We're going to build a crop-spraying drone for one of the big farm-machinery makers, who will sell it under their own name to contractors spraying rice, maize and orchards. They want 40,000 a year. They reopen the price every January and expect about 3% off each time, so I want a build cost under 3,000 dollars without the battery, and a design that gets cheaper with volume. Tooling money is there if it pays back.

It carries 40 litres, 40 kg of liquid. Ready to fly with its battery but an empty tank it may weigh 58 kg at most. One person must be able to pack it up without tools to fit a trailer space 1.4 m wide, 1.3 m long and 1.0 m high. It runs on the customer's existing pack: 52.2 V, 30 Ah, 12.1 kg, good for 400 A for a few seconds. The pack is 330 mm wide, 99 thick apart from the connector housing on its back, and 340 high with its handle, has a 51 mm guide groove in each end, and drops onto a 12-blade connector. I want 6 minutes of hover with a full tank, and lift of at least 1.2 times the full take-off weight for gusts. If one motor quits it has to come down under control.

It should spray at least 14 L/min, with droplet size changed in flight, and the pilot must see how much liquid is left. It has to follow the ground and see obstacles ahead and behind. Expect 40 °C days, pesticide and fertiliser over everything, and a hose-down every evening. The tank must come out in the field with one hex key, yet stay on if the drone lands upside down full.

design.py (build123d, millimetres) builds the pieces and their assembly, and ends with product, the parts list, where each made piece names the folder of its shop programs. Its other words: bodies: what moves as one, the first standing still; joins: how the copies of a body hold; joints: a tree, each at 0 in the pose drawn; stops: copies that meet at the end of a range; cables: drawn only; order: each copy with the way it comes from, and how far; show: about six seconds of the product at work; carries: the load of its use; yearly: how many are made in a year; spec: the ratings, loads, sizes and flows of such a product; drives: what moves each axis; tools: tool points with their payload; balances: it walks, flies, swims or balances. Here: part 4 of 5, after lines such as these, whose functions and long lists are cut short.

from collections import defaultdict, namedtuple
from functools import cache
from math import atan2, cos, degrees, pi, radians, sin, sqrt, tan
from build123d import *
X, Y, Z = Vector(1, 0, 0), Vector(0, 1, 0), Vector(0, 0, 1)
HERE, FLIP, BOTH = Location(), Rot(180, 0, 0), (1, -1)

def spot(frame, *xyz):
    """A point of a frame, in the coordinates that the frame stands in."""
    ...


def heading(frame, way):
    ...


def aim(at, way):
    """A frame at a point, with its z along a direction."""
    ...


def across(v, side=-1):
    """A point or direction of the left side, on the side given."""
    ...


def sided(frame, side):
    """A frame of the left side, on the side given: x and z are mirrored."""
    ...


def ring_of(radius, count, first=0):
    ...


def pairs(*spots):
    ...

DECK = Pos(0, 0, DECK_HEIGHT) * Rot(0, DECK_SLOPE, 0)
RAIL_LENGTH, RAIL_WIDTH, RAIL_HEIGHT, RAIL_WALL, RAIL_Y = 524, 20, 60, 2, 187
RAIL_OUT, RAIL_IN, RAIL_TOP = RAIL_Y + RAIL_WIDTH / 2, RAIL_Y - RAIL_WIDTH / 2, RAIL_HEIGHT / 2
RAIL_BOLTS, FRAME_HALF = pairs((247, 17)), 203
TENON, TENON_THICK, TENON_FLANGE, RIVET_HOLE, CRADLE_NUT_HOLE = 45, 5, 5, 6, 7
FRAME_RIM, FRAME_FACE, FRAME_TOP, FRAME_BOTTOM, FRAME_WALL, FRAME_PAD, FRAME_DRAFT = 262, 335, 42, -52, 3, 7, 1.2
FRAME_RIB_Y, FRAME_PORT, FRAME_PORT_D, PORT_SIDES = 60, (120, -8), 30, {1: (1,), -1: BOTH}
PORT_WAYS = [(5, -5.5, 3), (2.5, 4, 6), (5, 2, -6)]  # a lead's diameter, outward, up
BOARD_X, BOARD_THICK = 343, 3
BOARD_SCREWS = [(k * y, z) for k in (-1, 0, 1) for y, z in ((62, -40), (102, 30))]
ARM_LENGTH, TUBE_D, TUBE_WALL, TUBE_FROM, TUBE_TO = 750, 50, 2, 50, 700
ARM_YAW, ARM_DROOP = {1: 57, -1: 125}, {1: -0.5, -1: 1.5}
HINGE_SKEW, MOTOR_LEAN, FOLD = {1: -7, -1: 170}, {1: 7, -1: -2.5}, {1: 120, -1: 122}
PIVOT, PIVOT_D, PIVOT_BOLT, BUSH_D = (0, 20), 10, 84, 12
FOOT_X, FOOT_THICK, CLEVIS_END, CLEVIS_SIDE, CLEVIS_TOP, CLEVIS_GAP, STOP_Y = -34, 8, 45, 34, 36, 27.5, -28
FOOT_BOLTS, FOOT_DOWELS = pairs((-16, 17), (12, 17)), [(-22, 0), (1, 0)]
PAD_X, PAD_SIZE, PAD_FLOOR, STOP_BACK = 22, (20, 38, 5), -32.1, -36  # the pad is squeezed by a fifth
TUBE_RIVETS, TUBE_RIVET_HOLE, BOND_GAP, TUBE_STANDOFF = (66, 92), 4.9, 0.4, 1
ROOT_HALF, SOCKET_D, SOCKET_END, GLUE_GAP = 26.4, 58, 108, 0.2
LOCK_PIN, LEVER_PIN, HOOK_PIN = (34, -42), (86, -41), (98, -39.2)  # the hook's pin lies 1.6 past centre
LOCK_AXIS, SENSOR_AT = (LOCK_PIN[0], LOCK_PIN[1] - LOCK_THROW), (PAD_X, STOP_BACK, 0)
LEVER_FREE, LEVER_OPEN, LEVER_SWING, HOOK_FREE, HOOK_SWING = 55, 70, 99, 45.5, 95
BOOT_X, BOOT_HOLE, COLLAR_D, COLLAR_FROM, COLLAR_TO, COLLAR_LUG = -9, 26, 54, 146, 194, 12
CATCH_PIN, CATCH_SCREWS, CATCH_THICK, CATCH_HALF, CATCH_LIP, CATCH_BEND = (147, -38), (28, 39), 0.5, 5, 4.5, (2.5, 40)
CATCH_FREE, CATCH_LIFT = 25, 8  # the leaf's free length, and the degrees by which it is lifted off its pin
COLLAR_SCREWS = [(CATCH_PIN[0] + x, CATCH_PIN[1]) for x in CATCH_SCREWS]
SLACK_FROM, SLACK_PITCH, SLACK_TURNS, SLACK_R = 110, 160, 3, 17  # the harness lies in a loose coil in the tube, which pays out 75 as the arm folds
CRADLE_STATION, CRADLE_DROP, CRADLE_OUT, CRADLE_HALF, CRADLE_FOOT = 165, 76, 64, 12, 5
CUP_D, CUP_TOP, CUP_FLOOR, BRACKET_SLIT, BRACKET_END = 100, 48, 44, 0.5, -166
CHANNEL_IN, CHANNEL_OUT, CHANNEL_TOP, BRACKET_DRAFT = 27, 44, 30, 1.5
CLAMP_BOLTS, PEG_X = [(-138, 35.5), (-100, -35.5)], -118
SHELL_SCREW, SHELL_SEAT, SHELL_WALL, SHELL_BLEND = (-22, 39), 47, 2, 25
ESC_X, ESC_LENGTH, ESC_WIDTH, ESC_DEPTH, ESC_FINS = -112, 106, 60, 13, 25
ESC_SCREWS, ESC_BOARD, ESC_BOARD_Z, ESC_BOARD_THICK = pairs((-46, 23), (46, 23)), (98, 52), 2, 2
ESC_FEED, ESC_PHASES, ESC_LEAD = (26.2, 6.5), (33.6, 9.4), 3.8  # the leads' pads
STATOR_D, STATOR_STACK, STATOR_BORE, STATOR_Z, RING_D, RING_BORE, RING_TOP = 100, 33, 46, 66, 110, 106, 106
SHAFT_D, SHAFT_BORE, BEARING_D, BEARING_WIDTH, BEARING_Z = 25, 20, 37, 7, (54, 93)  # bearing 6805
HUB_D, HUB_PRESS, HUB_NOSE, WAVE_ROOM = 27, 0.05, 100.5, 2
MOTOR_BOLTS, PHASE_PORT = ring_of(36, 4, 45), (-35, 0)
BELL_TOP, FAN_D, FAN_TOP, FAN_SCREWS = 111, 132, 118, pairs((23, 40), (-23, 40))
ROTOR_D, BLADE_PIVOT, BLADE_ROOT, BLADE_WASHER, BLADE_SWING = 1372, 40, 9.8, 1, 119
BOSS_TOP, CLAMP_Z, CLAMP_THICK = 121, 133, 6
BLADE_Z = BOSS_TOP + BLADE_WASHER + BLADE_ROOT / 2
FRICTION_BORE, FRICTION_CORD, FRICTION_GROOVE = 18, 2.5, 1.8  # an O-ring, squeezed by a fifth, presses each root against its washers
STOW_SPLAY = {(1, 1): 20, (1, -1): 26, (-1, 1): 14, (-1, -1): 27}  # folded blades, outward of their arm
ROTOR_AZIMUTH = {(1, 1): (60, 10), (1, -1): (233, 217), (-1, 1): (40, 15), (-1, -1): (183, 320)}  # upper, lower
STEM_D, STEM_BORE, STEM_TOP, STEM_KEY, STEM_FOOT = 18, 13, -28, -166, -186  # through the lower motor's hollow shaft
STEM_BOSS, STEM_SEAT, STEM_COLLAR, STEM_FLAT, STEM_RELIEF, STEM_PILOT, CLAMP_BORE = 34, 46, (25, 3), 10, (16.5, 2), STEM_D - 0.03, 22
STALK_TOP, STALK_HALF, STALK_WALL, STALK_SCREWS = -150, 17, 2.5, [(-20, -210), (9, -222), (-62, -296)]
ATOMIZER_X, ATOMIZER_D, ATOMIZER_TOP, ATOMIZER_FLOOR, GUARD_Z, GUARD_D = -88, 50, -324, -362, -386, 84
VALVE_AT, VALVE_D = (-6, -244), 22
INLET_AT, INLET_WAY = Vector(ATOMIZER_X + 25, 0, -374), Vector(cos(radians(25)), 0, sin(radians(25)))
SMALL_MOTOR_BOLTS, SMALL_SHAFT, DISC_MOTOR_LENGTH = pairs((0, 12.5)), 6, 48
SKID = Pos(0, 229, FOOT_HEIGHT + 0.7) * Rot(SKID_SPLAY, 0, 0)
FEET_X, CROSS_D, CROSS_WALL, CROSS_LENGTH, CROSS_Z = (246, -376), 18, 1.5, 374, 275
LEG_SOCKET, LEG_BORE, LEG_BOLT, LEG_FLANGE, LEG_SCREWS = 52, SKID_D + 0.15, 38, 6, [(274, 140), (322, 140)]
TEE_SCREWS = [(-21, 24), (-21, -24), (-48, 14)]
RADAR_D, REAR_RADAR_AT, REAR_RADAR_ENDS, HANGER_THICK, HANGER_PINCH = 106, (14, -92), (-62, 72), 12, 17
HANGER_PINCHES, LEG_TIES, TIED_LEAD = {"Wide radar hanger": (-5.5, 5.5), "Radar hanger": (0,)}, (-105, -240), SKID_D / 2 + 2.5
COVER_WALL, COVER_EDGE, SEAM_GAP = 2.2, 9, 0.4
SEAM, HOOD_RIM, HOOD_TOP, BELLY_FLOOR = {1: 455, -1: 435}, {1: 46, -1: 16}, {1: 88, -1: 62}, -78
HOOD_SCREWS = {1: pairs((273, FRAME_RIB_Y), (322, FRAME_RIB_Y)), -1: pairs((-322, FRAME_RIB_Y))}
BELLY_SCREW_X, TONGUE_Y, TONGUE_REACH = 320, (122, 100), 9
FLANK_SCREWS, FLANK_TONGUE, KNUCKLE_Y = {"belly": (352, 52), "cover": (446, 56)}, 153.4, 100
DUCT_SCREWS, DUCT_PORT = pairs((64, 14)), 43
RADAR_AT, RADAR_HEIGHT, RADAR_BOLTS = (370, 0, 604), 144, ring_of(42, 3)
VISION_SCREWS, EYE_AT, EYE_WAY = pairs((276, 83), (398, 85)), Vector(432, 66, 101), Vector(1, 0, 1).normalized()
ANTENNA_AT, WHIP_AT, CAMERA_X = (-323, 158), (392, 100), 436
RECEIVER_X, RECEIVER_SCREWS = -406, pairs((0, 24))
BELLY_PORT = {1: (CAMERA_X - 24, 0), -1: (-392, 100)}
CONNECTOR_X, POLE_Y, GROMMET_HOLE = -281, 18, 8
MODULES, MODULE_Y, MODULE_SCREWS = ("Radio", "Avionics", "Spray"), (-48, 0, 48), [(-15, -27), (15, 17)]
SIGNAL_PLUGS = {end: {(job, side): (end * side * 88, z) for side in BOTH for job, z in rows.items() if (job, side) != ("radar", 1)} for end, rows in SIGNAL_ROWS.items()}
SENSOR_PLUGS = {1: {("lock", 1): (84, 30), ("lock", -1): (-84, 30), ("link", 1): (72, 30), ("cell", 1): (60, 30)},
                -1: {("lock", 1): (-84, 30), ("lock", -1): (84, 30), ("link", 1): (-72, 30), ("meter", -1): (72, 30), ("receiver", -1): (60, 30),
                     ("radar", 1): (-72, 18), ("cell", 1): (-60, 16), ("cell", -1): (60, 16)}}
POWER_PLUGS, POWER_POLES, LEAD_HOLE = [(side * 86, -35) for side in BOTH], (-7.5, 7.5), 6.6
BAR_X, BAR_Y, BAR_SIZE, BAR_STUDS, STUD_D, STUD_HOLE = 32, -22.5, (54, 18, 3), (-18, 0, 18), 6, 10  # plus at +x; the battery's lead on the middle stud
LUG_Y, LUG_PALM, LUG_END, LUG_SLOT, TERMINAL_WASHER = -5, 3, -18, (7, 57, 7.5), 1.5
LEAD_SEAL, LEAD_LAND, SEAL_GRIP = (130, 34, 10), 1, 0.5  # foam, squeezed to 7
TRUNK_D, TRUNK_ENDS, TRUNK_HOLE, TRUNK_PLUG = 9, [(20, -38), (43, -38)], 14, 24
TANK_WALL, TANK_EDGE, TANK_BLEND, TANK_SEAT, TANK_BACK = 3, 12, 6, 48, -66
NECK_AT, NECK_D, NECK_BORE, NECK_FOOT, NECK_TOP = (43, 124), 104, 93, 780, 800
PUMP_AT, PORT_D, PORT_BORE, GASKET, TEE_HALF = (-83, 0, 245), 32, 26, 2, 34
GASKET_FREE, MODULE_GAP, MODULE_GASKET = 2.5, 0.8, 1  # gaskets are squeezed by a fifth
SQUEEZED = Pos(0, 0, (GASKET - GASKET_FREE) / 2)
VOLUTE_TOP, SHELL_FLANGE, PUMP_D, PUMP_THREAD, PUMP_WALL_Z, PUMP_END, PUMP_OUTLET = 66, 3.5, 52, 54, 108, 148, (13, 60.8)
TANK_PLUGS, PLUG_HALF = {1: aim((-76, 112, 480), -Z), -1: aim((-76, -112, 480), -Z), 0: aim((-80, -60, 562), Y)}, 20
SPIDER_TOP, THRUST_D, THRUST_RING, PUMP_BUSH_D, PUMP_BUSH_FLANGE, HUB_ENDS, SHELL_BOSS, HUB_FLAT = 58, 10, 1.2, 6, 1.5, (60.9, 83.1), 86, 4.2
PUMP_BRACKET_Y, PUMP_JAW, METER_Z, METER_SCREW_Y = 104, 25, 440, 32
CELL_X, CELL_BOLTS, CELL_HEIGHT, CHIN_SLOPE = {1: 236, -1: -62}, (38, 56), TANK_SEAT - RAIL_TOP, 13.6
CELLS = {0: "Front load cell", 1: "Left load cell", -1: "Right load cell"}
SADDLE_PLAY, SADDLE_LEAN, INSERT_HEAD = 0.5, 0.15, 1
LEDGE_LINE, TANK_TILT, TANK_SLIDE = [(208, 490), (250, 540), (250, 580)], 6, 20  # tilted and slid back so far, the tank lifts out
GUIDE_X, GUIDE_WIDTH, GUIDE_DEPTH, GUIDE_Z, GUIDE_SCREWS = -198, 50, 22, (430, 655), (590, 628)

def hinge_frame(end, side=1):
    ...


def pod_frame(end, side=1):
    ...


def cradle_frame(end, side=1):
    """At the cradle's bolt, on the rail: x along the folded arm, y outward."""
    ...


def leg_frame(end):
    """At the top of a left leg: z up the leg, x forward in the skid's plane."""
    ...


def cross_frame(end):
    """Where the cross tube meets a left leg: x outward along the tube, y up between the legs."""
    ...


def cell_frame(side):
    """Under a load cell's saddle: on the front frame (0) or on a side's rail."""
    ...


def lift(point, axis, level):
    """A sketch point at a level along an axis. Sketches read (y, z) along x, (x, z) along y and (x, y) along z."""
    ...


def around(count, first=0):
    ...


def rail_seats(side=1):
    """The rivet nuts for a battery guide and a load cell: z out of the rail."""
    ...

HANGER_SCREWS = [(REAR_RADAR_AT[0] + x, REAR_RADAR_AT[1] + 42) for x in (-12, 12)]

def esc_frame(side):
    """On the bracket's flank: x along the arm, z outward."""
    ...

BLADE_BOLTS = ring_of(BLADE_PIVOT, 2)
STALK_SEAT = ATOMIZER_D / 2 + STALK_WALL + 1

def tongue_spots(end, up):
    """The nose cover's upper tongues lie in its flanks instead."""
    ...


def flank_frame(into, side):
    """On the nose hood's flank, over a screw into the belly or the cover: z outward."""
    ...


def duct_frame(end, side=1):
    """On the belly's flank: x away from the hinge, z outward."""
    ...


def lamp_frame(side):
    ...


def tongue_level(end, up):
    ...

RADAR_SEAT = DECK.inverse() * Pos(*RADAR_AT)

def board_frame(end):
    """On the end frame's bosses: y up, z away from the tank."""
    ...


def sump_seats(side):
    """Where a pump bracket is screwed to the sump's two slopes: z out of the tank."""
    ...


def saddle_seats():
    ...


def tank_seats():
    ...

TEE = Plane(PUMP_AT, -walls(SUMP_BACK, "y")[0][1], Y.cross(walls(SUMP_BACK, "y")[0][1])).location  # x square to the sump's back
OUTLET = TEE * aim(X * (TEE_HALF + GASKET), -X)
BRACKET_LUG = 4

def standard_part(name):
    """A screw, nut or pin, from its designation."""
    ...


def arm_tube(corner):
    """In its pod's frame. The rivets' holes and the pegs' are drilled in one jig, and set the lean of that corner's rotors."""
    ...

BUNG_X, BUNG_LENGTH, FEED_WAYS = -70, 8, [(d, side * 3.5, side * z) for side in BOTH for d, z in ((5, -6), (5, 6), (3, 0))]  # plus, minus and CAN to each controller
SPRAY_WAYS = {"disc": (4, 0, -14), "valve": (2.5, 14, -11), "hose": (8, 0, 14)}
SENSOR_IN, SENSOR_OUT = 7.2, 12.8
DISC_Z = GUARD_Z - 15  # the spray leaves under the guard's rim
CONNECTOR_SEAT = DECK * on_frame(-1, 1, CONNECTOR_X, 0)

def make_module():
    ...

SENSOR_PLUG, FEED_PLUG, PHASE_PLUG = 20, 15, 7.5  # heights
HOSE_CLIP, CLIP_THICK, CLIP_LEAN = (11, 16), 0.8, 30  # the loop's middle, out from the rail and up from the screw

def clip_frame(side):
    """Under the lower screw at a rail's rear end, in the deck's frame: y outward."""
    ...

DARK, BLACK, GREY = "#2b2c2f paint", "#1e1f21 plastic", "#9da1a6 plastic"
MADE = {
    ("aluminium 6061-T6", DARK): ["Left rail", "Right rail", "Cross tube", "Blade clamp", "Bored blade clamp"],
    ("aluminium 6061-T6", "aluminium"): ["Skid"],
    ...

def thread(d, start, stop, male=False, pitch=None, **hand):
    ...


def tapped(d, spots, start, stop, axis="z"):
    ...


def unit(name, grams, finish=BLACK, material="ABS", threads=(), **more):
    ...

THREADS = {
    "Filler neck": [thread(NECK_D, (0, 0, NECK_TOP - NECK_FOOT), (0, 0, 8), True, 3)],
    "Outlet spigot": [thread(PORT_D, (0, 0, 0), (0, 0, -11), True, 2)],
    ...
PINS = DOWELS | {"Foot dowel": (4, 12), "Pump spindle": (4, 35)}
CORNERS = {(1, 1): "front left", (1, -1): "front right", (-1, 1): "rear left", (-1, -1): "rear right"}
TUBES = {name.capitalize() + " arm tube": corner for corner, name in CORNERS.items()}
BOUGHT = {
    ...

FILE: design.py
    **{f"{job} module": unit(f"{name} module 12 V 3 W", 110, DARK, "aluminium 6061-T6", tapped(3, MODULE_SCREWS, 0, 8))
       for job, name in (("Radio", "radio link"), ("Avionics", "flight controller"), ("Spray", "spray controller"))},
    "Signal plug": unit("keyed, sealed 6-way plug and board socket with boot, 60 V, 8 A a contact", 7),
    "Power plug": unit("keyed 2-pole plug with snap-in crimp contacts, board socket and boot, 60 V 300 A", 35),
    "Sensor plug": unit("keyed, sealed 4-way plug and board socket M8, 60 V 3 A", 4),
    "Trunk plug": unit("sealed, coded single-pole plug and board socket, 60 V 200 A", 12),
    "Feed plug": unit("keyed, sealed, latching 2 + 2-pole plug and board socket, 60 V 90 A", 9),
    "Phase plug": unit("keyed, sealed 3-pole plug with snap-in crimp contacts and board socket, 60 V 90 A", 8),
    "Battery lug": unit("tinned 90 degree tubular cable lug 50 mm2 M6, barrel in adhesive heat-shrink", 22, "zinc steel", "copper"),
    "Trunk lug": unit("tinned 90 degree tubular cable lug 25 mm2 M6, barrel in adhesive heat-shrink", 15, "zinc steel", "copper"),
    "Terminal stud": unit("knurled self-clinching bus bar stud M6 x 18", 5, "bronze", "phosphor bronze", [thread(STUD_D, (0, 0, BAR_SIZE[2]), (0, 0, 18), True)]),
    "Terminal washer": unit("conical clamping washer DIN 6796 6, stainless, drawn flat as tightened", 1.4, "stainless steel", "stainless spring steel 301"),
    "Flow meter": unit("two-channel electromagnetic flow meter 5 V with screw-lock hose ends", 150, material="PP"),
    "Tank insert": unit("closed-end knurled rivet nut M5 with a seal under its head", 4, "stainless steel", "stainless steel 316", tapped(5, [(0, 0)], INSERT_HEAD, -9.5), set=True),
    "Saddle bolt": unit("shoulder screw ISO 7379 6 x 30 with M5 end, stainless, thread lock", 11, "stainless steel", "stainless steel 316", [thread(5, (0, 0, 0), (0, 0, -9.5), True)]),
    "Rivet nut": unit("flush knurled rivet nut M4", 1, "stainless steel", "stainless steel 304", tapped(4, [(0, 0)], 0, -9), set=True),
    "Filler strainer": unit("mesh basket strainer 87 mm", 30, "stainless steel", "stainless steel 316"),
    "Cradle nut": unit("flush knurled rivet nut M5", 1.5, "stainless steel", "stainless steel 304", tapped(5, [(0, 0)], 0, -9), set=True),
    "Edge guard": unit("self-adhesive rubber edge trim for 2 mm, 40 long", 1, "black rubber", "rubber EPDM"),
    "Hose clip": unit("lined P-clip for an 8 mm hose, M5", 3, "blackened steel", "stainless steel 304"),
    "Cable tie": unit("weatherproof cable tie 4.6 x 150", 1, material="PA6", flexible=True),
    "Trunk grommet": unit("rubber grommet 10 x 14", 1, "black rubber", "rubber EPDM"),
    "Nose grommet": unit("slit two-hole rubber grommet 30", 4, "black rubber", "rubber EPDM"),
    "Tail grommet": unit("slit three-hole rubber grommet 30", 4, "black rubber", "rubber EPDM"),
    "Grommet": unit("rubber grommet 5 x 8", 0.3, "black rubber", "rubber EPDM"),
    "Motor grommet": unit("rubber grommet 8 x 14", 1, "black rubber", "rubber EPDM"),
    "Frame grommet": unit("rubber grommet 12 x 16", 1, "black rubber", "rubber EPDM"),
    "Stem guard": unit("self-adhesive rubber grommet ring 13 x 18", 1, "black rubber", "rubber EPDM"),
    "Tank plug": unit("sealed in-line plug and socket M12, 6-way, 60 V 4 A", 10),
    "Hose union": unit("screw-lock hose union 12 mm, a clip at each end", 4, material="PP"),
    "Vent valve": unit("umbrella valve 18 mm, opening at 3 mbar", 0.5, "black rubber", "rubber FKM"),
    "Outlet screen": unit("filter sleeve 25 x 68, 50 mesh", 8, material="PP"),
}
STANDARD = {  # nuts lock by their nylon ring, and screws in metal by a patch of thread lock
    "Rail bolt": "ISO7380 M5x8", "Foot bolt": "ISO7380 M6x20", "Bracket bolt": "ISO4762 M6x16", "Lock screw": "ISO7380 M6x20", "Lock stud": "ISO4026 M6x20", "Blade bolt": "ISO7380 M8x30",
    "Leg bolt": "ISO7380 M5x40", "Cradle bolt": "ISO7380 M5x16", "Clamp bolt": "ISO4762 M5x40", "Motor bolt": "ISO4762 M5x12", "Tank screw": "ISO7380 M5x12", "Connector screw": "ISO7380 M4x12", "Collar screw": "ISO4762 M3x30",
    "Cell screw": "ISO7380 M4x16", "Cover screw": "ISO7380 M4x10", "Small screw": "ISO7380 M3x8", "Lamp screw": "ISO7380 M3x6", "Fan screw": "ISO7380 M3x12",
    "Pinch screw": "ISO4762 M3x20", "Foot screw": "ISO4762 M3x16", "Short tapping screw": "TAPPING 2.9x9.5", "Tapping screw": "TAPPING 2.9x13", "Long tapping screw": "TAPPING 2.9x25",
    "Nut M3": "ISO10511 M3", "Nut M5": "ISO10511 M5", "Nut M6": "ISO10511 M6", "Nut M8": "ISO10511 M8",
}


def folder(name):
    return name.lower().replace(" ", "_")


pieces = {name: {"folder": folder(name), "material": material, "finish": finish, **({"threads": THREADS[name]} if name in THREADS else {})} for (material, finish), names in MADE.items() for name in names}
pieces |= BOUGHT | {name: {"bought": size, "finish": "stainless steel"} for name, size in STANDARD.items()}
pieces["Safety catch"]["flexible"] = True


def shape_of(name):
    if name in STANDARD:
        return standard_part(STANDARD[name])
    if name in PINS:
        return standard_part("ISO8734 {}x{}".format(*PINS[name]))
    if name in TUBES:
        return arm_tube(TUBES[name])
    return make_module() if name.endswith("module") else globals()["make_" + folder(name)]()


# ================================================================ Putting it together

places, bodies = defaultdict(list), defaultdict(list, frame=[])
joins, joints, stops, drives, cables = [], [], [], [], []


class Bench:
    """Steps of assembly in one frame. A piece comes from the way given, in its own coordinates."""

    def __init__(self, frame=HERE, body="frame", steps=None):
        self.frame, self.body, self.steps = frame, body, [] if steps is None else steps

    def at(self, frame, body=None):
        """The same list of steps, in another frame."""
        return Bench(frame, body or self.body, self.steps)

    def put(self, piece, at=HERE, way=Z, travel=40, body=None, together=False, **joined):
        places[piece].append(self.frame * at)
        copy = f"{piece}-{len(places[piece])}"
        bodies[body or self.body].append(copy)
        joins.extend([copy, other, how] for how, others in joined.items() for other in ([others] if isinstance(others, str) else others))
        if together:
            self.steps[-1]["put"].append(copy)
        else:
            self.steps.append({"put": [copy], "from": heading(self.frame * at, way), "travel": travel})
        return copy

    def fasten(self, piece, spots, way=Z, travel=30, **joined):
        """Screws or nuts that all come from one way."""
        return [self.put(piece, aim(s, way), travel=travel, together=k > 0, **joined) for k, s in enumerate(spots)]

    def mount(self, name, group, way, travel):
        self.steps += [{"group": name, "steps": group.steps}, {"put": ["@" + name], "from": heading(group.frame, way), "travel": travel}]

    def swing_in(self, name, group, pivot, angle, path):
        """A group that leaves its place by turning about the y of a frame, and then by straight moves."""
        self.steps += [{"group": name, "steps": group.steps}, {"put": ["@" + name], "turn": {"at": pivot.position, "axis": heading(pivot, Y), "angle": angle}, "path": path}]


def level(spots, height, axis="z"):
    return [lift(s, axis, height) for s in spots]


def hinge(name, on, frame, **more):
    """A joint about the z of a frame; the body that it moves has its name."""
    joints.append({"name": name, "type": "hinge", "on": on, "moves": name, "at": frame.position, "axis": heading(frame, Z), **more})


def port_frame(end, side):
    """On the grommet in an end frame's wall: x outward, y up."""
    x = end * (FRAME_FACE - FRAME_WALL / 2) + side * FRAME_WALL / 2
    return Plane((x, side * FRAME_PORT[0], FRAME_PORT[1]), Y * side, X * side).location


def build_frame(line):
    deck = line.at(DECK)
    front, rails = deck.put("Front frame"), []
    for side, name in ((1, "Left rail"), (-1, "Right rail")):
        rail = Bench(DECK * Pos(0, side * RAIL_Y, 0))
        rails.append(rail.put(name, glue=front))
        for end in BOTH:
            x, _, z = (DECK.inverse() * cradle_frame(end)).position
            rail.put("Cradle nut", aim((x, side * RAIL_WIDTH / 2, z), Y * side), travel=15, stake=rails[-1])
            rail.put("Edge guard", Plane((end * RAIL_LENGTH / 2, -side * RAIL_WIDTH / 2, 0), X * end, Z * end * side).location, X, glue=rails[-1])
        for seat in rail_seats(side):
            rail.put("Rivet nut", seat, travel=15, stake=rails[-1])
        line.mount(name.lower(), rail, -X, 60)
    rear = deck.put("Rear frame", way=-X, travel=60, glue=rails)
    for side in BOTH:
        deck.put("Hose clip", clip_frame(side), Y)
        deck.fasten("Rail bolt", [(end * x, side * (RAIL_OUT + CLIP_THICK * (end < 0 and z < 0)), z) for end in BOTH for x, z in RAIL_BOLTS], Y * side)
        line.put("Battery guide", Pos(GUIDE_X, side * RAIL_IN, 0) * Rot(0, 0, 90 - 90 * side), -Y)
        line.fasten("Cover screw", [(GUIDE_X, side * (RAIL_IN - 4), z) for z in GUIDE_SCREWS], Y * -side)
        for y, z in TRUNK_ENDS:
            deck.put("Trunk grommet", aim((FRAME_FACE, side * y, z), X), snap=front)
    for end, frame, name in ((1, front, "Nose grommet"), (-1, rear, "Tail grommet")):
        for side in PORT_SIDES[end]:
            deck.put(name, port_frame(end, side), travel=20, snap=frame)
    for corner in CORNERS:
        cradle = line.at(cradle_frame(*corner))
        cradle.put("Arm cradle", way=Y)
        cradle.fasten("Cradle bolt", [Y * CRADLE_FOOT], Y, 45)
    for side, name in CELLS.items():
        cell = line.at(cell_frame(side))
        cell.put(name)
        cell.fasten("Cell screw", [(x, 0, 8) for x in CELL_BOLTS])
    seat = line.at(CONNECTOR_SEAT)
    for x, y in pairs((0, POLE_Y)):
        seat.put("Frame grommet", Pos(x, y), snap=rear)
    line.put("Battery connector")
    for piece, height in (("Connector bush", 0), ("Connector sleeve", 0), ("Connector screw", 5)):
        seat.fasten(piece, level(pairs((0, FRAME_RIB_Y)), height))


def build_landing_gear(line):
    skids = {}
    for side in BOTH:
        gear = Bench(DECK)
        plane = gear.at(sided(SKID, side))
        skids[side] = plane.put("Skid")
        for x in FEET_X:
            plane.put("Skid foot", Pos(x, 0, 0), -Z, clamp=skids[side])
            plane.fasten("Foot screw", [(x, side * 5, 19)], Y * side)
            plane.fasten("Nut M3", [(x, -side * 5, 19)], Y * -side)
        for end in BOTH:
            leg = gear.at(sided(leg_frame(end), side))
            leg.put(CORNERS[end, side].capitalize() + " leg bracket", travel=70, glue=skids[side])
            leg.fasten("Leg bolt", [(0, side * 16.55, -LEG_BOLT)], Y * side, 50)
            leg.fasten("Nut M5", [(0, -side * 16.55, -LEG_BOLT)], Y * -side)
        line.mount(f"{CORNERS[1, side][6:]} skid", gear, -Z, 60)
        line.at(DECK).fasten("Bracket bolt", [(end * x, side * y, FRAME_BOTTOM - LEG_FLANGE) for end in BOTH for x, y in LEG_SCREWS], -Z)
    for end in BOTH:
        middle = across(cross_frame(end).position, 0)
        cross = Bench(Plane(middle, -X, Y).location)
        tube = cross.put("Cross tube")
        if end < 0:
            for (hanger, pinches), face, way in zip(HANGER_PINCHES.items(), REAR_RADAR_ENDS[::-1], BOTH):
                middle = face + 2 * way
                cross.put(hanger, Pos(0, 0, middle), Z * way, 160, clamp=tube)
                if way > 0:
                    cross.put("Rear radar", way=-Y, travel=80)
                    cross.put("Rear radome", together=True)
                cross.fasten("Cover screw", level(HANGER_SCREWS, face + 4 * way), Z * way)
                cross.fasten("Foot screw", [(5.5, HANGER_PINCH, middle + z) for z in pinches], X)
                cross.fasten("Nut M3", [(-5.5, HANGER_PINCH, middle + z) for z in pinches], -X)
        line.mount(CORNERS[end, 1][:-5] + " cross tube", cross, X * -end, 160)
        for side in BOTH:
            tee = line.at(sided(cross_frame(end), side) * (HERE if side > 0 else FLIP))
            tee.put("Tee clamp back", way=-Z, clamp=[skids[side], tube])
            tee.put("Tee clamp", clamp=[skids[side], tube])
            tee.fasten("Tapping screw", level(TEE_SCREWS, 7))
    for z in LEG_TIES:
        strap = line.put("Cable tie", leg_frame(-1) * Pos(0, 0, z), tie=skids[1])
        line.steps[-1] = {"put": [strap], "in_place": "tied"}


def plug_frame(x, y):
    """On a board's face; a boot points outward."""
    return Pos(x, y, BOARD_THICK) * Rot(0, 0, 180 * (x < 0))


def build_board(line, end, name):
    bench = Bench(DECK * board_frame(end))
    fitted, board = line.at(bench.frame), bench.put(name)
    for plug, spots in (("Signal plug", SIGNAL_PLUGS[end].values()), ("Sensor plug", SENSOR_PLUGS[end].values()), ("Power plug", POWER_PLUGS)):
        for place in spots:
            bench.put(plug, plug_frame(*place), solder=board)
    if end > 0:
        bench.fasten("Trunk plug", [(side * x, y, 0) for x, y in TRUNK_ENDS for side in BOTH], -Z, solder=board)
        for x, job in zip(MODULE_Y, MODULES):
            bench.put("Module gasket", Pos(x, 0, BOARD_THICK + (MODULE_GAP - MODULE_GASKET) / 2))
            bench.put(job + " module", Pos(x, 0, BOARD_THICK + MODULE_GAP))
            bench.fasten("Small screw", [(x + a, b, 0) for a, b in MODULE_SCREWS], -Z)
    else:
        for side, pole in zip(BOTH, ("plus", "minus")):
            bar = Bench(bench.frame * Pos(side * BAR_X, BAR_Y, BOARD_THICK))
            copper = bar.put("Bus bar", solder=board)
            for x in BAR_STUDS:
                bar.put("Terminal stud", Pos(x, 0), -Z, press=copper)
            bench.mount(pole + " bar", bar, Z, 30)
        fitted.put("Lead seal", Pos(0, LUG_Y, (FRAME_FACE + LEAD_LAND - BOARD_X - LEAD_SEAL[2]) / 2), glue="Rear frame-1")
    line.mount(name.lower(), bench, Z, 60)
    fitted.fasten("Small screw", level(BOARD_SCREWS, BOARD_THICK), travel=60)
    return board


def build_terminals(line, board):
    """Each heavy lead has a stud of its own. Tightened to 5 N m, a joint has some 0.01 milliohm: 0.5 W in hover."""
    fitted, top = line.at(DECK * board_frame(-1)), BOARD_THICK + BAR_SIZE[2]
    for side in BOTH:
        studs = [(side * BAR_X + x, BAR_Y) for x in BAR_STUDS]
        for x, stud in zip(BAR_STUDS, studs):
            fitted.put("Trunk lug" if x else "Battery lug", Pos(*stud, top))
        fitted.fasten("Terminal washer", level(studs, top + LUG_PALM))
        fitted.fasten("Nut M6", level(studs, top + LUG_PALM + TERMINAL_WASHER))
        fitted.put("Terminal boot", Pos(side * BAR_X, 0, BOARD_THICK), glue=board)


def motor_frame(corner, up):
    return pod_frame(*corner) * (HERE if up > 0 else FLIP)


def rotor_name(corner, up):
    return f"{CORNERS[corner]} {'upper' if up > 0 else 'lower'} rotor"


def rotor_angle(corner, up):
    """From the arm's direction, seen from above."""
    return ROTOR_AZIMUTH[corner][up < 0] - corner[1] * ARM_YAW[corner[0]]


def rotor_frame(corner, up):
    return motor_frame(corner, up) * Rot(0, 0, up * rotor_angle(corner, up))


def rotor_sense(corner, up):
    """1 is anticlockwise seen from above."""
    return -corner[0] * corner[1] * up


def build_motor(corner, up):
    """No press force passes the balls: the upper bearing is pressed by its inner ring and slides into its seat, the lower one by both rings at once."""
    arm, rotor = CORNERS[corner] + " arm", rotor_name(corner, up)
    motor, (low, high) = Bench(motor_frame(corner, up), arm), BEARING_Z
    turning = motor.at(rotor_frame(corner, up), rotor)
    base = motor.put("Motor base")
    motor.put("Motor grommet", Pos(0, -PHASE_PORT[0], CUP_TOP + 3.5), snap=base)
    stator = motor.put("Stator", travel=60, glue=base)
    motor.put("Wave washer", Pos(0, 0, high - WAVE_ROOM))
    head = Bench(turning.frame, rotor)
    bell = head.put("Motor bell")
    shaft = head.put("Motor shaft", travel=90, press=bell)
    head.put("Bearing inner", Pos(0, 0, high), -Z, 60, press=shaft)
    head.put("Bearing outer", Pos(0, 0, high), body=arm, together=True)
    magnets = head.put("Magnet ring", way=-Z, travel=60, glue=bell)
    motor.mount(rotor + " bell", head, Z, 70)  # a mandrel in the hollow shaft keeps the magnets off the stator
    turning.put("Bearing spacer", Pos(0, 0, low + BEARING_WIDTH), -Z, 50)
    motor.put("Bearing outer", Pos(0, 0, low), -Z, press=base)
    motor.put("Bearing inner", Pos(0, 0, low), body=rotor, together=True, press=shaft)
    turning.put("Circlip", Pos(0, 0, low - 1.25), -Z, snap=shaft)
    if corner[0] < 0 and up < 0:
        foot = Bench(motor.frame, arm)
        bracket = foot.put("Stem bracket")
        stem = foot.put("Stalk stem", FLIP, -Z)
        foot.fasten("Stem nut", [Z * STEM_BOSS], -Z, 40)
        foot.put("Stem guard", FLIP * Pos(0, 0, STEM_TOP), glue=stem)
        motor.mount(rotor + " stem", foot, -Z, 150)
    else:
        bracket = motor.put("Motor bracket", way=-Z)
    motor.fasten("Motor bolt", level(MOTOR_BOLTS, CUP_FLOOR), -Z, 60)
    hinge(rotor, arm, pod_frame(*corner) * Pos(0, 0, up * STATOR_Z))
    drives.append({"joint": rotor, "by": [stator, magnets], "rated": 10, "peak": 16, "speed": 12420})  # a pod lifts 226 N at 1,420 rpm and 7.5 N m, and 480 N at the peak; the controllers cap speed at 2,070 rpm
    return motor, bracket


def build_arm(line, corner):
    name = CORNERS[corner]
    arm, lever_body, hook_body, catch_body = (f"{name} {part}" for part in ("arm", "lever", "hook", "catch"))
    frame = hinge_frame(*corner)
    up = Z if heading(frame, Z).Z > 0 else -Z
    root = Bench(frame, arm)
    pod = root.at(pod_frame(*corner))
    tube = pod.put(name.capitalize() + " arm tube")
    pod.put("Harness bung", way=X, press=tube)
    collar = root.put("Arm collar", way=-X, travel=170, clamp=tube)
    sleeve = root.put("Root sleeve", way=-X, travel=80, glue=tube)  # glass ply and glue keep the carbon off the aluminium
    root.fasten("Tube rivet", [(x, SOCKET_D / 2, 0) for x in TUBE_RIVETS], Y, stake=tube)  # set while the glue is wet
    for way in (Z, -Z):
        root.put("Hinge bush", aim(Vector(PIVOT) + way * ROOT_HALF, way), press=sleeve)
    lever = root.put("Lock lever", way=-Y, body=lever_body)
    root.put("Lever pin", Pos(*LEVER_PIN, -11), body=lever_body, press=lever)
    peg = root.put("Catch pin", aim(Vector(CATCH_PIN) - up * 11.2, up), body=lever_body, press=lever)
    leaf = Plane(Vector(CATCH_PIN) + up * COLLAR_LUG, X, up).location
    catch = root.put("Safety catch", leaf, body=catch_body)
    root.fasten("Collar screw", [Vector(s) + up * (COLLAR_LUG + CATCH_THICK) for s in COLLAR_SCREWS], up, 40)
    root.fasten("Nut M3", [Vector(s) - up * COLLAR_LUG for s in COLLAR_SCREWS], -up)
    for way in BOTH:
        motor, bracket = build_motor(corner, way)
        pod.mount(rotor_name(corner, way) + " motor", motor, Z, 60)
        joins.append([bracket, tube, "clamp"])
    for way in BOTH:
        pod.at(motor_frame(corner, way)).fasten("Clamp bolt", level(CLAMP_BOLTS, CHANNEL_TOP), travel=60)
    for side in BOTH:
        pod.put("Pod shell", HERE if side > 0 else FLIP, Y, 100)
        pod.fasten("Cover screw", level(pairs(SHELL_SCREW), side * (SHELL_SEAT + 2), "y"), Y * side, 50)
        esc = Bench(pod.frame * esc_frame(side), arm)
        case = esc.put("Controller case")
        board = esc.put("Controller board", Pos(0, 0, ESC_BOARD_Z), -Z, glue=case)  # potted in heat-conducting resin, which is not drawn
        for plug, (x, _) in (("Feed plug", ESC_FEED), ("Phase plug", ESC_PHASES)):
            esc.put(plug, Pos(x, 0, ESC_BOARD_Z) * FLIP, solder=board)
        pod.mount(f"{name} {'upper' if side > 0 else 'lower'} controller", esc, Z, 50)
        flank = pod.at(esc.frame)
        flank.put("Lamp lens", Pos(0, 0, ESC_DEPTH))
        flank.fasten("Pinch screw", [(x, y, ESC_DEPTH + 2.5 * (x < 0)) for x, y in ESC_SCREWS])

    fixed = line.at(frame)
    fixed.fasten("Foot dowel", level(FOOT_DOWELS, FOOT_X - 6, "x"), X, press="Front frame-1" if corner[0] > 0 else "Rear frame-1")
    base = fixed.put("Hinge base", way=X)
    fixed.fasten("Foot bolt", level(FOOT_BOLTS, FOOT_X + FOOT_THICK, "x"), X, 100)
    fixed.put("Stop pad", Plane((PAD_X, PAD_FLOOR, 0), X, Y).location, travel=80, glue=base)
    fixed.put("Arm sensor", aim(SENSOR_AT, -Y))
    fixed.put("Root boot", aim((BOOT_X, -CLEVIS_SIDE, 0), -Y), travel=12, snap=base)
    pin = fixed.put("Lock pin", Plane(Vector(LOCK_PIN) + up * (CLEVIS_GAP + 0.04), -Y, up).location, X)
    fixed.fasten("Lock screw", [Vector(LOCK_AXIS) + up * CLEVIS_TOP], up)
    fixed.fasten("Lock stud", [Vector(LOCK_AXIS) - up * CLEVIS_TOP], -up, glue=pin)  # set with thread lock; it floats in the lower ear, so that the ears are not drawn together
    line.mount(arm, root, X, 80)
    fixed.fasten("Pivot bolt", [Vector(PIVOT) + up * CLEVIS_TOP], up, 90)
    fixed.fasten("Nut M8", [Vector(PIVOT) - up * CLEVIS_TOP], -up, 15)
    hook = fixed.put("Lock hook", body=hook_body)
    line.steps[-1] = {"put": [hook], "path": [heading(frame, -X * 2.5), heading(frame, -Y * 30)]}
    fixed.put("Hook pin", aim(Vector(HOOK_PIN) - up * 18, up), travel=50, body=hook_body, press=hook)

    unlocked, front = {hook_body: HOOK_SWING}, CORNERS[1, corner[1]]
    ahead = {front + " hook": HOOK_SWING, front + " arm": FOLD[1]} if corner[0] < 0 else {}
    hinge(arm, "frame", frame * Pos(*PIVOT), range=[0, FOLD[corner[0]]], after=unlocked | stowed(corner[1]) | ahead, holds_by=[hook, pin])  # folded, its cradle holds it
    hinge(catch_body, arm, frame * leaf * aim(X * CATCH_FREE, Y), range=[0, CATCH_LIFT], flexes=catch)
    hinge(lever_body, arm, frame * Pos(*LEVER_PIN) * FLIP, range=[0, LEVER_SWING], after={catch_body: CATCH_LIFT} | unlocked, holds_by=[catch, peg])
    hinge(hook_body, lever_body, frame * Pos(*HOOK_PIN), slack=True)  # a bail in the lever's eyes, loose once the lever is open
    stops.extend([{"joint": arm, "at": 0, "between": [sleeve, base]}, {"joint": lever_body, "at": 0, "between": [lever, collar]}])


def stowed(side):
    """Rotors and blades of one side, laid back along their arms for folding."""
    pose = {}
    for corner in ((1, side), (-1, side)):
        for up in BOTH:
            rotor = rotor_name(corner, up)
            pose[rotor] = (90 + STOW_SPLAY[corner[0], up] * corner[0] * side - rotor_angle(corner, up) + 180) % 360 - 180
            pose |= {f"{rotor} blade 1": 90, f"{rotor} blade 2": -90}
    return pose


def build_rotor(line, corner, up):
    rotor = rotor_name(corner, up)
    head = line.at(rotor_frame(corner, up), rotor)
    head.put("Fan cover", travel=80)
    head.fasten("Fan screw", level(FAN_SCREWS, FAN_TOP))
    for k, turn in enumerate(around(2), 1):
        pivot, body = turn * Pos(BLADE_PIVOT, 0, 0), f"{rotor} blade {k}"
        head.put("Blade bush", pivot * Pos(0, 0, BOSS_TOP))
        head.put("Blade washer", pivot * Pos(0, 0, BOSS_TOP))
        seat = pivot * Pos(0, 0, BLADE_Z) * (HERE if up > 0 else FLIP)
        blade = head.put("CCW blade" if rotor_sense(corner, up) > 0 else "CW blade", seat, Z * up, body=body)
        brake = head.put("Blade O ring", pivot * Pos(0, 0, CLAMP_Z - BLADE_WASHER - 0.4 * FRICTION_CORD))
        head.put("Blade washer", pivot * Pos(0, 0, CLAMP_Z - BLADE_WASHER))
        hinge(body, rotor, head.frame * seat, range=[-BLADE_SWING, BLADE_SWING], holds_by=[brake, blade])
    head.put("Bored blade clamp" if corner[0] < 0 and up < 0 else "Blade clamp", travel=60)
    bell = next(copy for copy in bodies[rotor] if copy.startswith("Motor bell"))
    head.fasten("Blade bolt", level(BLADE_BOLTS, CLAMP_Z + CLAMP_THICK), travel=40, glue=bell)  # thread lock


def build_atomizer(line, corner, stem):
    arm, spinner = CORNERS[corner] + " arm", CORNERS[corner][5:] + " atomizer"
    pod = line.at(pod_frame(*corner), arm)
    head = Bench(pod.frame * Pos(ATOMIZER_X, 0, 0), arm)
    housing = head.put("Atomizer housing")
    motor = head.put("Atomizer motor", Pos(0, 0, ATOMIZER_FLOOR), travel=90)
    shaft = head.put("Atomizer shaft", Pos(0, 0, ATOMIZER_FLOOR), body=spinner, together=True)
    head.fasten("Small screw", level(SMALL_MOTOR_BOLTS, ATOMIZER_FLOOR - 3), -Z, 50)
    head.put("Inlet barb", aim(INLET_AT - X * ATOMIZER_X, INLET_WAY), glue=housing)  # thread sealant
    discs = head.at(head.frame * Pos(0, 0, DISC_Z), spinner)
    discs.put("Inner disc", way=-Z)
    discs.put("Outer disc", way=-Z)
    discs.fasten("Small screw", [-Z * 2], -Z, glue=shaft)  # thread lock; the shaft's flat drives both discs
    back = pod.put("Stalk back", way=-Y, clamp=[stem, housing])
    valve = pod.put("Spray valve", Pos(VALVE_AT[0], 0, VALVE_AT[1]), Y, clamp=back)
    pod.mount(spinner, head, Y, 70)
    pod.put("Stalk front", way=Y, clamp=[stem, housing, valve])
    pod.fasten("Long tapping screw", level(STALK_SCREWS, STALK_HALF + 1, "y"), Y)
    for side in BOTH:
        pod.fasten("Short tapping screw", [(ATOMIZER_X, side * STALK_SEAT, ATOMIZER_TOP - 9)], Y * side)
    hinge(spinner, arm, head.frame * Pos(0, 0, ATOMIZER_FLOOR))
    drives.append({"joint": spinner, "by": [motor, shaft], "rated": 0.3, "peak": 0.4, "speed": 90000})  # 8 L/min at 15,000 rpm take 0.28 N m and 440 W


def build_covers(line, end):
    name = "Nose" if end > 0 else "Tail"
    deck, belly, hood, cover = line.at(DECK), Bench(DECK), Bench(DECK), Bench(DECK)
    belly.put("Grommet", Pos(*BELLY_PORT[end], BELLY_FLOOR) * FLIP, snap=belly.put(name + " belly"))
    for side in BOTH:
        flank = belly.at(DECK * duct_frame(end, side))
        flank.put(name + " duct")
        flank.fasten("Short tapping screw", level(DUCT_SCREWS, -COVER_WALL), -Z)
    hood.put(name + " hood")
    cover.put("Nose cover" if end > 0 else "Tail hatch")
    if end > 0:
        for x, y in pairs(WHIP_AT):
            belly.put("Whip antenna", aim((x, y, BELLY_FLOOR), -Z))
        belly.fasten("Nut M6", level(pairs(WHIP_AT), BELLY_FLOOR + COVER_WALL))
        chin = belly.at(DECK * Pos(CAMERA_X, 0, BELLY_FLOOR))
        chin.put("Camera bracket", way=-Z)
        chin.fasten("Short tapping screw", level(pairs((0, 56)), COVER_WALL))
        chin.put("Pilot camera", Pos(0, 0, -30), -Z)
        seat = Bench(DECK)
        brow = seat.put("Vision cover")
        for side in BOTH:
            chin.fasten("Small screw", [(0, side * 22.8, -30)], Y * side)
            seat.put("Vision camera", aim(across(EYE_AT, side), EYE_WAY), glue=brow)
            cheek = cover.at(DECK * lamp_frame(side))
            lamp = cheek.put("Head lamp")
            cheek.fasten("Lamp screw", level(ring_of(16, 2), -COVER_WALL), -Z)
            for x, y in ring_of(15, 2):
                cheek.put("Head lamp lens", Pos(x, y, 5), glue=lamp)
        drum = seat.at(DECK * RADAR_SEAT)
        drum.put("Front radar")
        drum.put("Front radome", together=True)
        drum.fasten("Cover screw", level(RADAR_BOLTS, -1.4 * COVER_WALL), -Z, 50)
    else:
        floor = belly.at(DECK * Pos(RECEIVER_X, 0, BELLY_FLOOR))
        floor.put("RTK receiver", Pos(0, 0, COVER_WALL), travel=110)
        floor.fasten("Small screw", level(RECEIVER_SCREWS, 0), -Z)
        for x, y in pairs(ANTENNA_AT):
            mast = hood.at(DECK * Pos(x, y, HOOD_TOP[end]))
            mast.put("RTK antenna")
            mast.fasten("Small screw", level(ring_of(14, 2), -COVER_WALL), -Z, 50)
    line.mount(name.lower() + " belly", belly, X * end, 160)
    deck.fasten("Cover screw", level(pairs((end * BELLY_SCREW_X, FRAME_RIB_Y)), FRAME_BOTTOM - 1.6), -Z)
    line.mount(name.lower() + " hood", hood, Z, 80)
    deck.fasten("Cover screw", level(HOOD_SCREWS[end], FRAME_TOP + 2), travel=60)
    line.mount(name.lower() + " end", cover, X * end, 60)
    deck.fasten("Short tapping screw", level(tongue_spots(end, -1), BELLY_FLOOR), -Z)
    if end > 0:
        for into, screw in zip(FLANK_SCREWS, ("Short tapping screw", "Tapping screw")):
            for side in BOTH:
                deck.put(screw, flank_frame(into, side), travel=14)
        line.mount("radar and cameras", seat, Z, 60)
        deck.fasten("Short tapping screw", level(VISION_SCREWS, HOOD_TOP[end] + 2))
    else:
        deck.fasten("Short tapping screw", level(tongue_spots(end, 1), tongue_level(end, 1) + 3.6))


def pump_frame(side):
    return Plane(PUMP_AT, X * -side, Y * side).location


METER = Plane((TANK_BACK - INSERT_HEAD, 0, METER_Z), -Y, -X).location

def build_tank(line):
    bench = Bench()
    tank = bench.put("Tank", rests=[name + "-1" for name in CELLS.values()])  # its weight lies on the saddles; its ledge and the saddle bolts hold it down
    for seat in tank_seats():
        bench.put("Tank insert", seat, stake=tank)
    bench.put("Outlet spigot", OUTLET, weld=tank)
    bench.put("Filler neck", Pos(*NECK_AT, NECK_FOOT), weld=tank)
    bench.put("Coupling nut", OUTLET * Pos(0, 0, GASKET / 2) * FLIP, -Z)
    bench.put("Port gasket", OUTLET * SQUEEZED)
    bench.put("Outlet tee", TEE, -X)
    port = TEE * aim(-X * TEE_HALF, -X)
    bench.put("Outlet screen", port, travel=80)
    bench.put("Port gasket", port * SQUEEZED)
    bench.put("Filter cap", port * Pos(0, 0, GASKET))
    for side, name in ((1, "left pump"), (-1, "right pump")):
        pump, wet = Bench(pump_frame(side)), Bench(pump_frame(side))
        bench.at(pump.frame).put("Coupling nut", Pos(0, 0, TEE_HALF + GASKET / 2))
        bench.at(pump.frame).put("Port gasket", Pos(0, 0, TEE_HALF) * SQUEEZED)
        pump.put("Pump housing")
        motor = pump.put("Pump motor", Pos(0, 0, PUMP_WALL_Z), travel=70)
        shaft = pump.put("Pump shaft", Pos(0, 0, PUMP_WALL_Z), body=name, together=True)
        pump.fasten("Small screw", level(SMALL_MOTOR_BOLTS, PUMP_WALL_Z - 3), -Z, 50)
        cup = pump.put("Drive magnet", way=-Z, body=name, press=shaft)
        lid = pump.put("Pump lid")
        pump.put("Grommet", Pos(0, 8, PUMP_END + 16), snap=lid)
        shell = wet.put("Pump shell")
        wet.put("Pump spindle", Pos(0, 0, 55), -Z, press=shell)
        wet.put("Pump O ring", Pos(0, 0, VOLUTE_TOP + 0.6), -Z)
        runner = Bench(pump.frame, name)  # the magnets turn it through the shell's wall without touching; one body with the motor's shaft
        impeller = runner.put("Impeller")
        runner.put("Impeller magnet", Pos(0, 0, 70), press=impeller, magnet=cup)
        for z, way in zip(HUB_ENDS, (-Z, Z)):
            runner.put("Pump bush", aim(Z * z, way), press=impeller)
        wet.put("Thrust ring", Pos(0, 0, SHELL_BOSS - THRUST_RING), -Z, press=shell)
        wet.mount(name + " impeller", runner, -Z, 40)
        pump.mount(name + " shell", wet, -Z, 40)
        volute = Bench(pump.frame)
        casing = volute.put("Pump casing")
        volute.put("Thrust ring", Pos(0, 0, SPIDER_TOP), press=casing)
        pump.mount(name + " casing", volute, -Z, 40)
        pump.put("Hose union", aim((PUMP_OUTLET[0], 48, PUMP_OUTLET[1]), Y), clamp=casing)
        bench.mount(name, pump, Z, 40)
        bench.put("Pump bracket" if side > 0 else "Right pump bracket", Pos(0, side * PUMP_BRACKET_Y, 0), Y * side, 90)
        for way in BOTH:
            bench.at(pump.frame).fasten("Short tapping screw", [(way * (PUMP_D / 2 - 0.44), 0, PUMP_END - 4)], X * way)
        for seat in sump_seats(side):
            bench.put("Tank screw", seat * Pos(0, 0, INSERT_HEAD + BRACKET_LUG), travel=14)
        hinge(name, "frame", pump.frame * Pos(0, 0, PUMP_WALL_Z))
        drives.append({"joint": name, "by": [motor, shaft], "rated": 0.13, "peak": 0.2, "speed": 54000})
    bench.put("Flow meter", METER)
    bench.at(METER).fasten("Tank screw", level(ring_of(METER_SCREW_Y, 2), 4))
    neck = bench.at(Pos(*NECK_AT, NECK_TOP))
    neck.put("Filler strainer", travel=110)
    neck.put("Filler seal", SQUEEZED)
    neck.put("Filler cap", Pos(0, 0, GASKET))
    neck.put("Vent gasket", Pos(0, 0, GASKET + 8 + (MODULE_GAP - MODULE_GASKET) / 2))
    vent = Bench(neck.frame * Pos(0, 0, GASKET + 8 + MODULE_GAP))
    vent.put("Vent valve", Pos(0, 0, 5.5), -Z, snap=vent.put("Vent knob"))
    bench.mount("vent", vent, Z, 40)
    ridge = cell_frame(0) * Pos(0, 0, CELL_HEIGHT)  # it comes down tail high, slides forward onto the front saddle and swings onto the rear ones
    line.swing_in("tank", bench, ridge, TANK_TILT, [heading(ridge, -X) * TANK_SLIDE, Z * 600])
    for seat in saddle_seats():
        line.put("Saddle bolt", seat * Pos(0, 0, INSERT_HEAD), travel=50)
    for frame in TANK_PLUGS.values():
        line.put("Tank plug", frame, heading(frame.inverse(), -X))


line = Bench()
build_frame(line)
build_landing_gear(line)
build_board(line, 1, "Distribution board")
build_terminals(line, build_board(line, -1, "Power board"))
for corner in CORNERS:
    build_arm(line, corner)
for end in BOTH:
    build_covers(line, end)
build_tank(line)
for corner in CORNERS:
    for up in BOTH:
        build_rotor(line, corner, up)
for k, side in enumerate(BOTH, 1):
    build_atomizer(line, (-1, side), f"Stalk stem-{k}")
line.put("Battery", travel=450, rests=["Battery guide-1", "Battery guide-2"], snap="Battery connector-1")


# ================================================================ Cables and hoses
# 52 V rail: battery (30 Ah, about 250 A in loaded hover, 400 A for seconds) - blade connector - two 50 mm2 leads - lugs on the tail's bus bars.
#   The battery's button works the switch in its protection circuit and cuts every drive; the radio can stop the motors too.
#   A pair of 25 mm2 leads in each rail feeds the nose's board. From each power plug two pairs of 8 mm2 leads run through duct, boot,
#   hinge and tube to the feed plugs of that arm's two controllers. Their crimped contacts are threaded bare, and then snap into the power plug.
#   Each controller measures its phase currents and its heat, holds them to 80 A, trips at 100 A and caps its rotor at 2,070 rpm. Any rotor may take its peak; the flight controller holds all eight together to the pack's 400 A.
#   Three phase leads of 4 mm2 go from the phase plug to each stator; they are drawn as one sleeve
#   The tail feeds each atomizer (10 A) with its valve behind a 15 A fuse, each pump (3 A) behind 5 A and the rear radar behind 1 A;
#   the nose the front radar and the lamps behind 1 A each. All of these have drivers of their own, and signal lines apart from the CAN bus.
# 12 V and 3.3 V rails: on each controller, for its gate drivers, processor, 8 MHz oscillator and lamp. Its throttle comes by CAN in the thin lead.
# 12 V and 5 V rails: a 1 A converter for each on either body board. The modules, which feed the cameras, draw on both 12 V rails, through diodes and the link lead.
#   On 5 V, each arm sensor, load cell (with its bridge amplifier), the flow meter and the RTK receiver has a plug and a resettable fuse of its own.
#   A coaxial lead joins each RTK antenna to the receiver, which reports by CAN.
# Liquid: sump - screen - tee - pump (1.8 bar at 9,000 rpm) - meter - 6 mm bore through arm and stem - valve - discs: 8 L/min a side needs 1.3 bar.

def lead(d, *stations, finish="black rubber"):
    cables.append({"d": d, "finish": finish, "through": list(stations)})


def via(frame, point, way, body="frame"):
    return [body, spot(frame, *point), heading(frame, Vector(way).normalized())]


def plug_tip(end, job, side):
    """Where a lead leaves a signal or sensor plug."""
    board = DECK * board_frame(end)
    if (job, side) in SENSOR_PLUGS[end]:
        return via(board * plug_frame(*SENSOR_PLUGS[end][job, side]), (0, 0, SENSOR_PLUG), Z)
    return via(board * plug_frame(*SIGNAL_PLUGS[end][job, side]), (18, 0, 15), X)


def into_arm(corner, a, b):
    """One lane of the harness, from the belly's port through boot and clevis into the sleeve."""
    frame, arm = hinge_frame(*corner), CORNERS[corner] + " arm"
    flank = DECK * duct_frame(*corner)
    turn = 1 if heading(flank, Y).dot(heading(frame, Z)) > 0 else -1
    return [via(flank, (DUCT_PORT + a, turn * b, -1), (-0.35, 0, 1)), via(frame, (BOOT_X + a, -79, b), Y), via(frame, (BOOT_X + a, -31, b), Y),
            via(frame, (8, -9 - a, b), (1, 0.25, 0)), via(frame, (16, -8 - a, b), X, arm)]


def along_tube(corner, y, z):
    """A lead's loose coil in the tube, and its way through the bung."""
    pod, arm = pod_frame(*corner), CORNERS[corner] + " arm"
    quarters = [Pos(SLACK_FROM - ARM_LENGTH + k * SLACK_PITCH / 4, 0, 0) * Rot(degrees(atan2(z, y)) + 90 * k, 0, 0) for k in range(4 * SLACK_TURNS + 1)]
    coil = [via(pod * quarter, (0, SLACK_R, 0), (SLACK_PITCH, 0, 2 * pi * SLACK_R), arm) for quarter in quarters]
    return coil + [via(pod, (x, y, z), X, arm) for x in (BUNG_X - 4, BUNG_X + BUNG_LENGTH + 2)]


def wire_arm(corner):
    end, side = corner
    arm, pod, frame = CORNERS[corner] + " arm", pod_frame(*corner), hinge_frame(*corner)
    power = DECK * board_frame(end) * plug_frame(*POWER_PLUGS[end * side < 0])
    for d, y, z in FEED_WAYS:
        flank, lane = y / abs(y), heading(frame.inverse() * pod, (0, y, z)).normalized() * 7
        start = via(power, (21, 2.5 * flank, 22 + z / 2.4), X) if z else plug_tip(end, "controllers", side)
        pod_way = [((-37, y, z), X), ((-21, 19 * flank, z), Y * flank), ((-37, 35 * flank, z), -X), ((ESC_X + ESC_FEED[0] + 3.7, 34.5 * flank, z), -X)]
        lead(d, start, *into_arm(corner, -lane.Y, lane.Z), *along_tube(corner, y, z), *[via(pod, *p, arm) for p in pod_way], finish="red rubber" if y * z < 0 else "black rubber")
    phases = [((ESC_X + ESC_PHASES[0] + 3, 39.5, ESC_PHASES[1]), (1, -0.7, 0.3)), ((-62, 35.5, 13), X), ((-36, 35, 14), X), ((-6, 35, 24), (1, 0, 1)), ((0, 35, 44), Z), ((0, 36, STATOR_Z), Z)]
    for up in BOTH:
        lead(8, *[via(motor_frame(corner, up), *p, arm) for p in phases])
    flank = DECK * duct_frame(*corner)
    lead(2, plug_tip(end, "lock", side), via(flank, (DUCT_PORT + 8.5, 5, -1), Z), via(frame, (9, -80, 0), (0.3, 1, 0)), via(frame, Vector(SENSOR_AT) - Y * SENSOR_OUT, Y))


def wire_atomizer(side):
    corner = (-1, side)
    arm, pod, frame = CORNERS[corner] + " arm", pod_frame(*corner), hinge_frame(*corner)

    def down_stem(job, x, y):
        _, *way = SPRAY_WAYS[job]
        return [*along_tube(corner, *way), via(pod, (x - 26, y, way[1]), X, arm), via(pod, (x, y, STEM_TOP + 2), -Z, arm), via(pod, (x, y, STEM_FOOT - 2), -Z, arm)]

    plug = plug_tip(-1, "atomizer", side)
    lead(4, plug, *into_arm(corner, 0, 1.5), *down_stem("disc", -4.2, 0), via(pod, (-44, 0, -258), (-0.6, 0, -0.8), arm), via(pod, (ATOMIZER_X + 8, 0, ATOMIZER_FLOOR + DISC_MOTOR_LENGTH), (-0.3, 0, -1), arm))
    lead(2.5, plug, *into_arm(corner, 0, -2.2), *down_stem("valve", -2, 4.6), via(pod, (VALVE_AT[0], 8, VALVE_AT[1]), -Z, arm))
    hose = {"finish": "#dfe2dc plastic"}
    lead(12, via(pump_frame(side), (PUMP_OUTLET[0], 49, PUMP_OUTLET[1]), Y), via(pump_frame(side), (PUMP_OUTLET[0], 64, PUMP_OUTLET[1]), Y), via(METER, (-13 * side, -48, 16), Y), **hose)
    to_clip = [via(HERE, (-82, side * 70, 535), (0, side, 0.1)), via(HERE, (-92, side * 165, 540), (-0.4, side, 0)), via(HERE, (-160, side * 206, 560), (-1, side * 0.2, 0.45)),
               *[via(DECK * clip_frame(side), (side * x, *HOSE_CLIP), X * -side) for x in (7, -5)]]
    round_knuckle = [via(frame, (FOOT_X + 6, 19, 0), (1, -1.1, 0)), via(frame, (-1, -1.5, 11), X), via(frame, (2, -1.5, 11), X, arm), via(frame, (48, 0, 13), X, arm)]  # it lies in the foot's notch, out of the folded sleeve's reach
    lead(8, via(METER, (-13 * side, 48, 16), Y), *to_clip, *round_knuckle, *down_stem("hose", 2.1, 0), via(pod, (VALVE_AT[0], 0, VALVE_AT[1] + 10), -Z, arm), **hose)
    lead(10, via(pod, (VALVE_AT[0], 0, VALVE_AT[1] - 58), -Z, arm), via(pod, INLET_AT + INLET_WAY * 12, -INLET_WAY, arm), **hose)


def through_port(end, job, side, way):
    """From a plug round the board's edge and through one way of the end frame's grommet, toward the tank."""
    _, out, up = PORT_WAYS[way]
    y, z, stations = side * (FRAME_PORT[0] + out), FRAME_PORT[1] + up, [plug_tip(end, job, side)]
    if (job, side) in SENSOR_PLUGS[end]:
        stations.append(via(DECK, (end * (BOARD_X + 38 + 4 * way), side * 100, 20), (0, side, -0.4)))
    return stations + [via(DECK, (end * x, y, z), X * -end) for x in (FRAME_FACE + 3, FRAME_FACE - 6)]


def backward(stations):
    return [[body, point, -way] for body, point, way in stations[::-1]]


def through_rail(side, z):
    """From tail to nose: round the edge guards and through the tenons' channels, past the cradles' nuts."""
    y = RAIL_Y - TENON_THICK / 2
    run = [(-284, 155, z, (0.35, side, 0)), (-261, y, z, X), (-190, y, z, X), (-112, y, z - 9 * (z < 0), X), (115, y, z - 9, X),
           (210, y, z, X), (261, y, z, X), (284, 155, z, (0.35, -side, 0))]
    return [via(DECK, (x, side * y, z), way) for x, y, z, way in run]


def through_plug(side):
    return [via(TANK_PLUGS[side], (0, 0, z), Z) for z in (-PLUG_HALF - 2, PLUG_HALF + 2)]


def wire_supply():
    def from_lug(x):
        return [via(DECK * board_frame(-1), (x, LUG_Y, BOARD_THICK + BAR_SIZE[2] + z), -Z) for z in (-4, LUG_END - 1)]

    for pole, (y, z), finish in zip(BOTH, TRUNK_ENDS, ("red rubber", "black rubber")):
        lead(12, *from_lug(pole * BAR_X), *[via(CONNECTOR_SEAT, (0, -pole * POLE_Y, height), Z) for height in (-5, 1.2)], finish=finish)
        for side in BOTH:
            crossing = [via(DECK, (-294 - 5 * side, side * 26, -26 + 5 * side), Y * side)] if side == pole else []
            lead(TRUNK_D, *from_lug(pole * BAR_X + side * BAR_STUDS[0]), *crossing, via(DECK, (-295, side * 100, -5 * pole * side), Y * side), *through_rail(side, -5 * pole * side),
                 via(DECK, (286, side * (y + 42), z + 12 - 5 * pole * side), (0, -side, -0.3)), via(DECK, (BOARD_X - TRUNK_PLUG, side * y, z), X), finish=finish)
    lead(5, *through_port(-1, "link", 1, 0), *through_rail(1, 12.5), *backward(through_port(1, "link", 1, 0)))
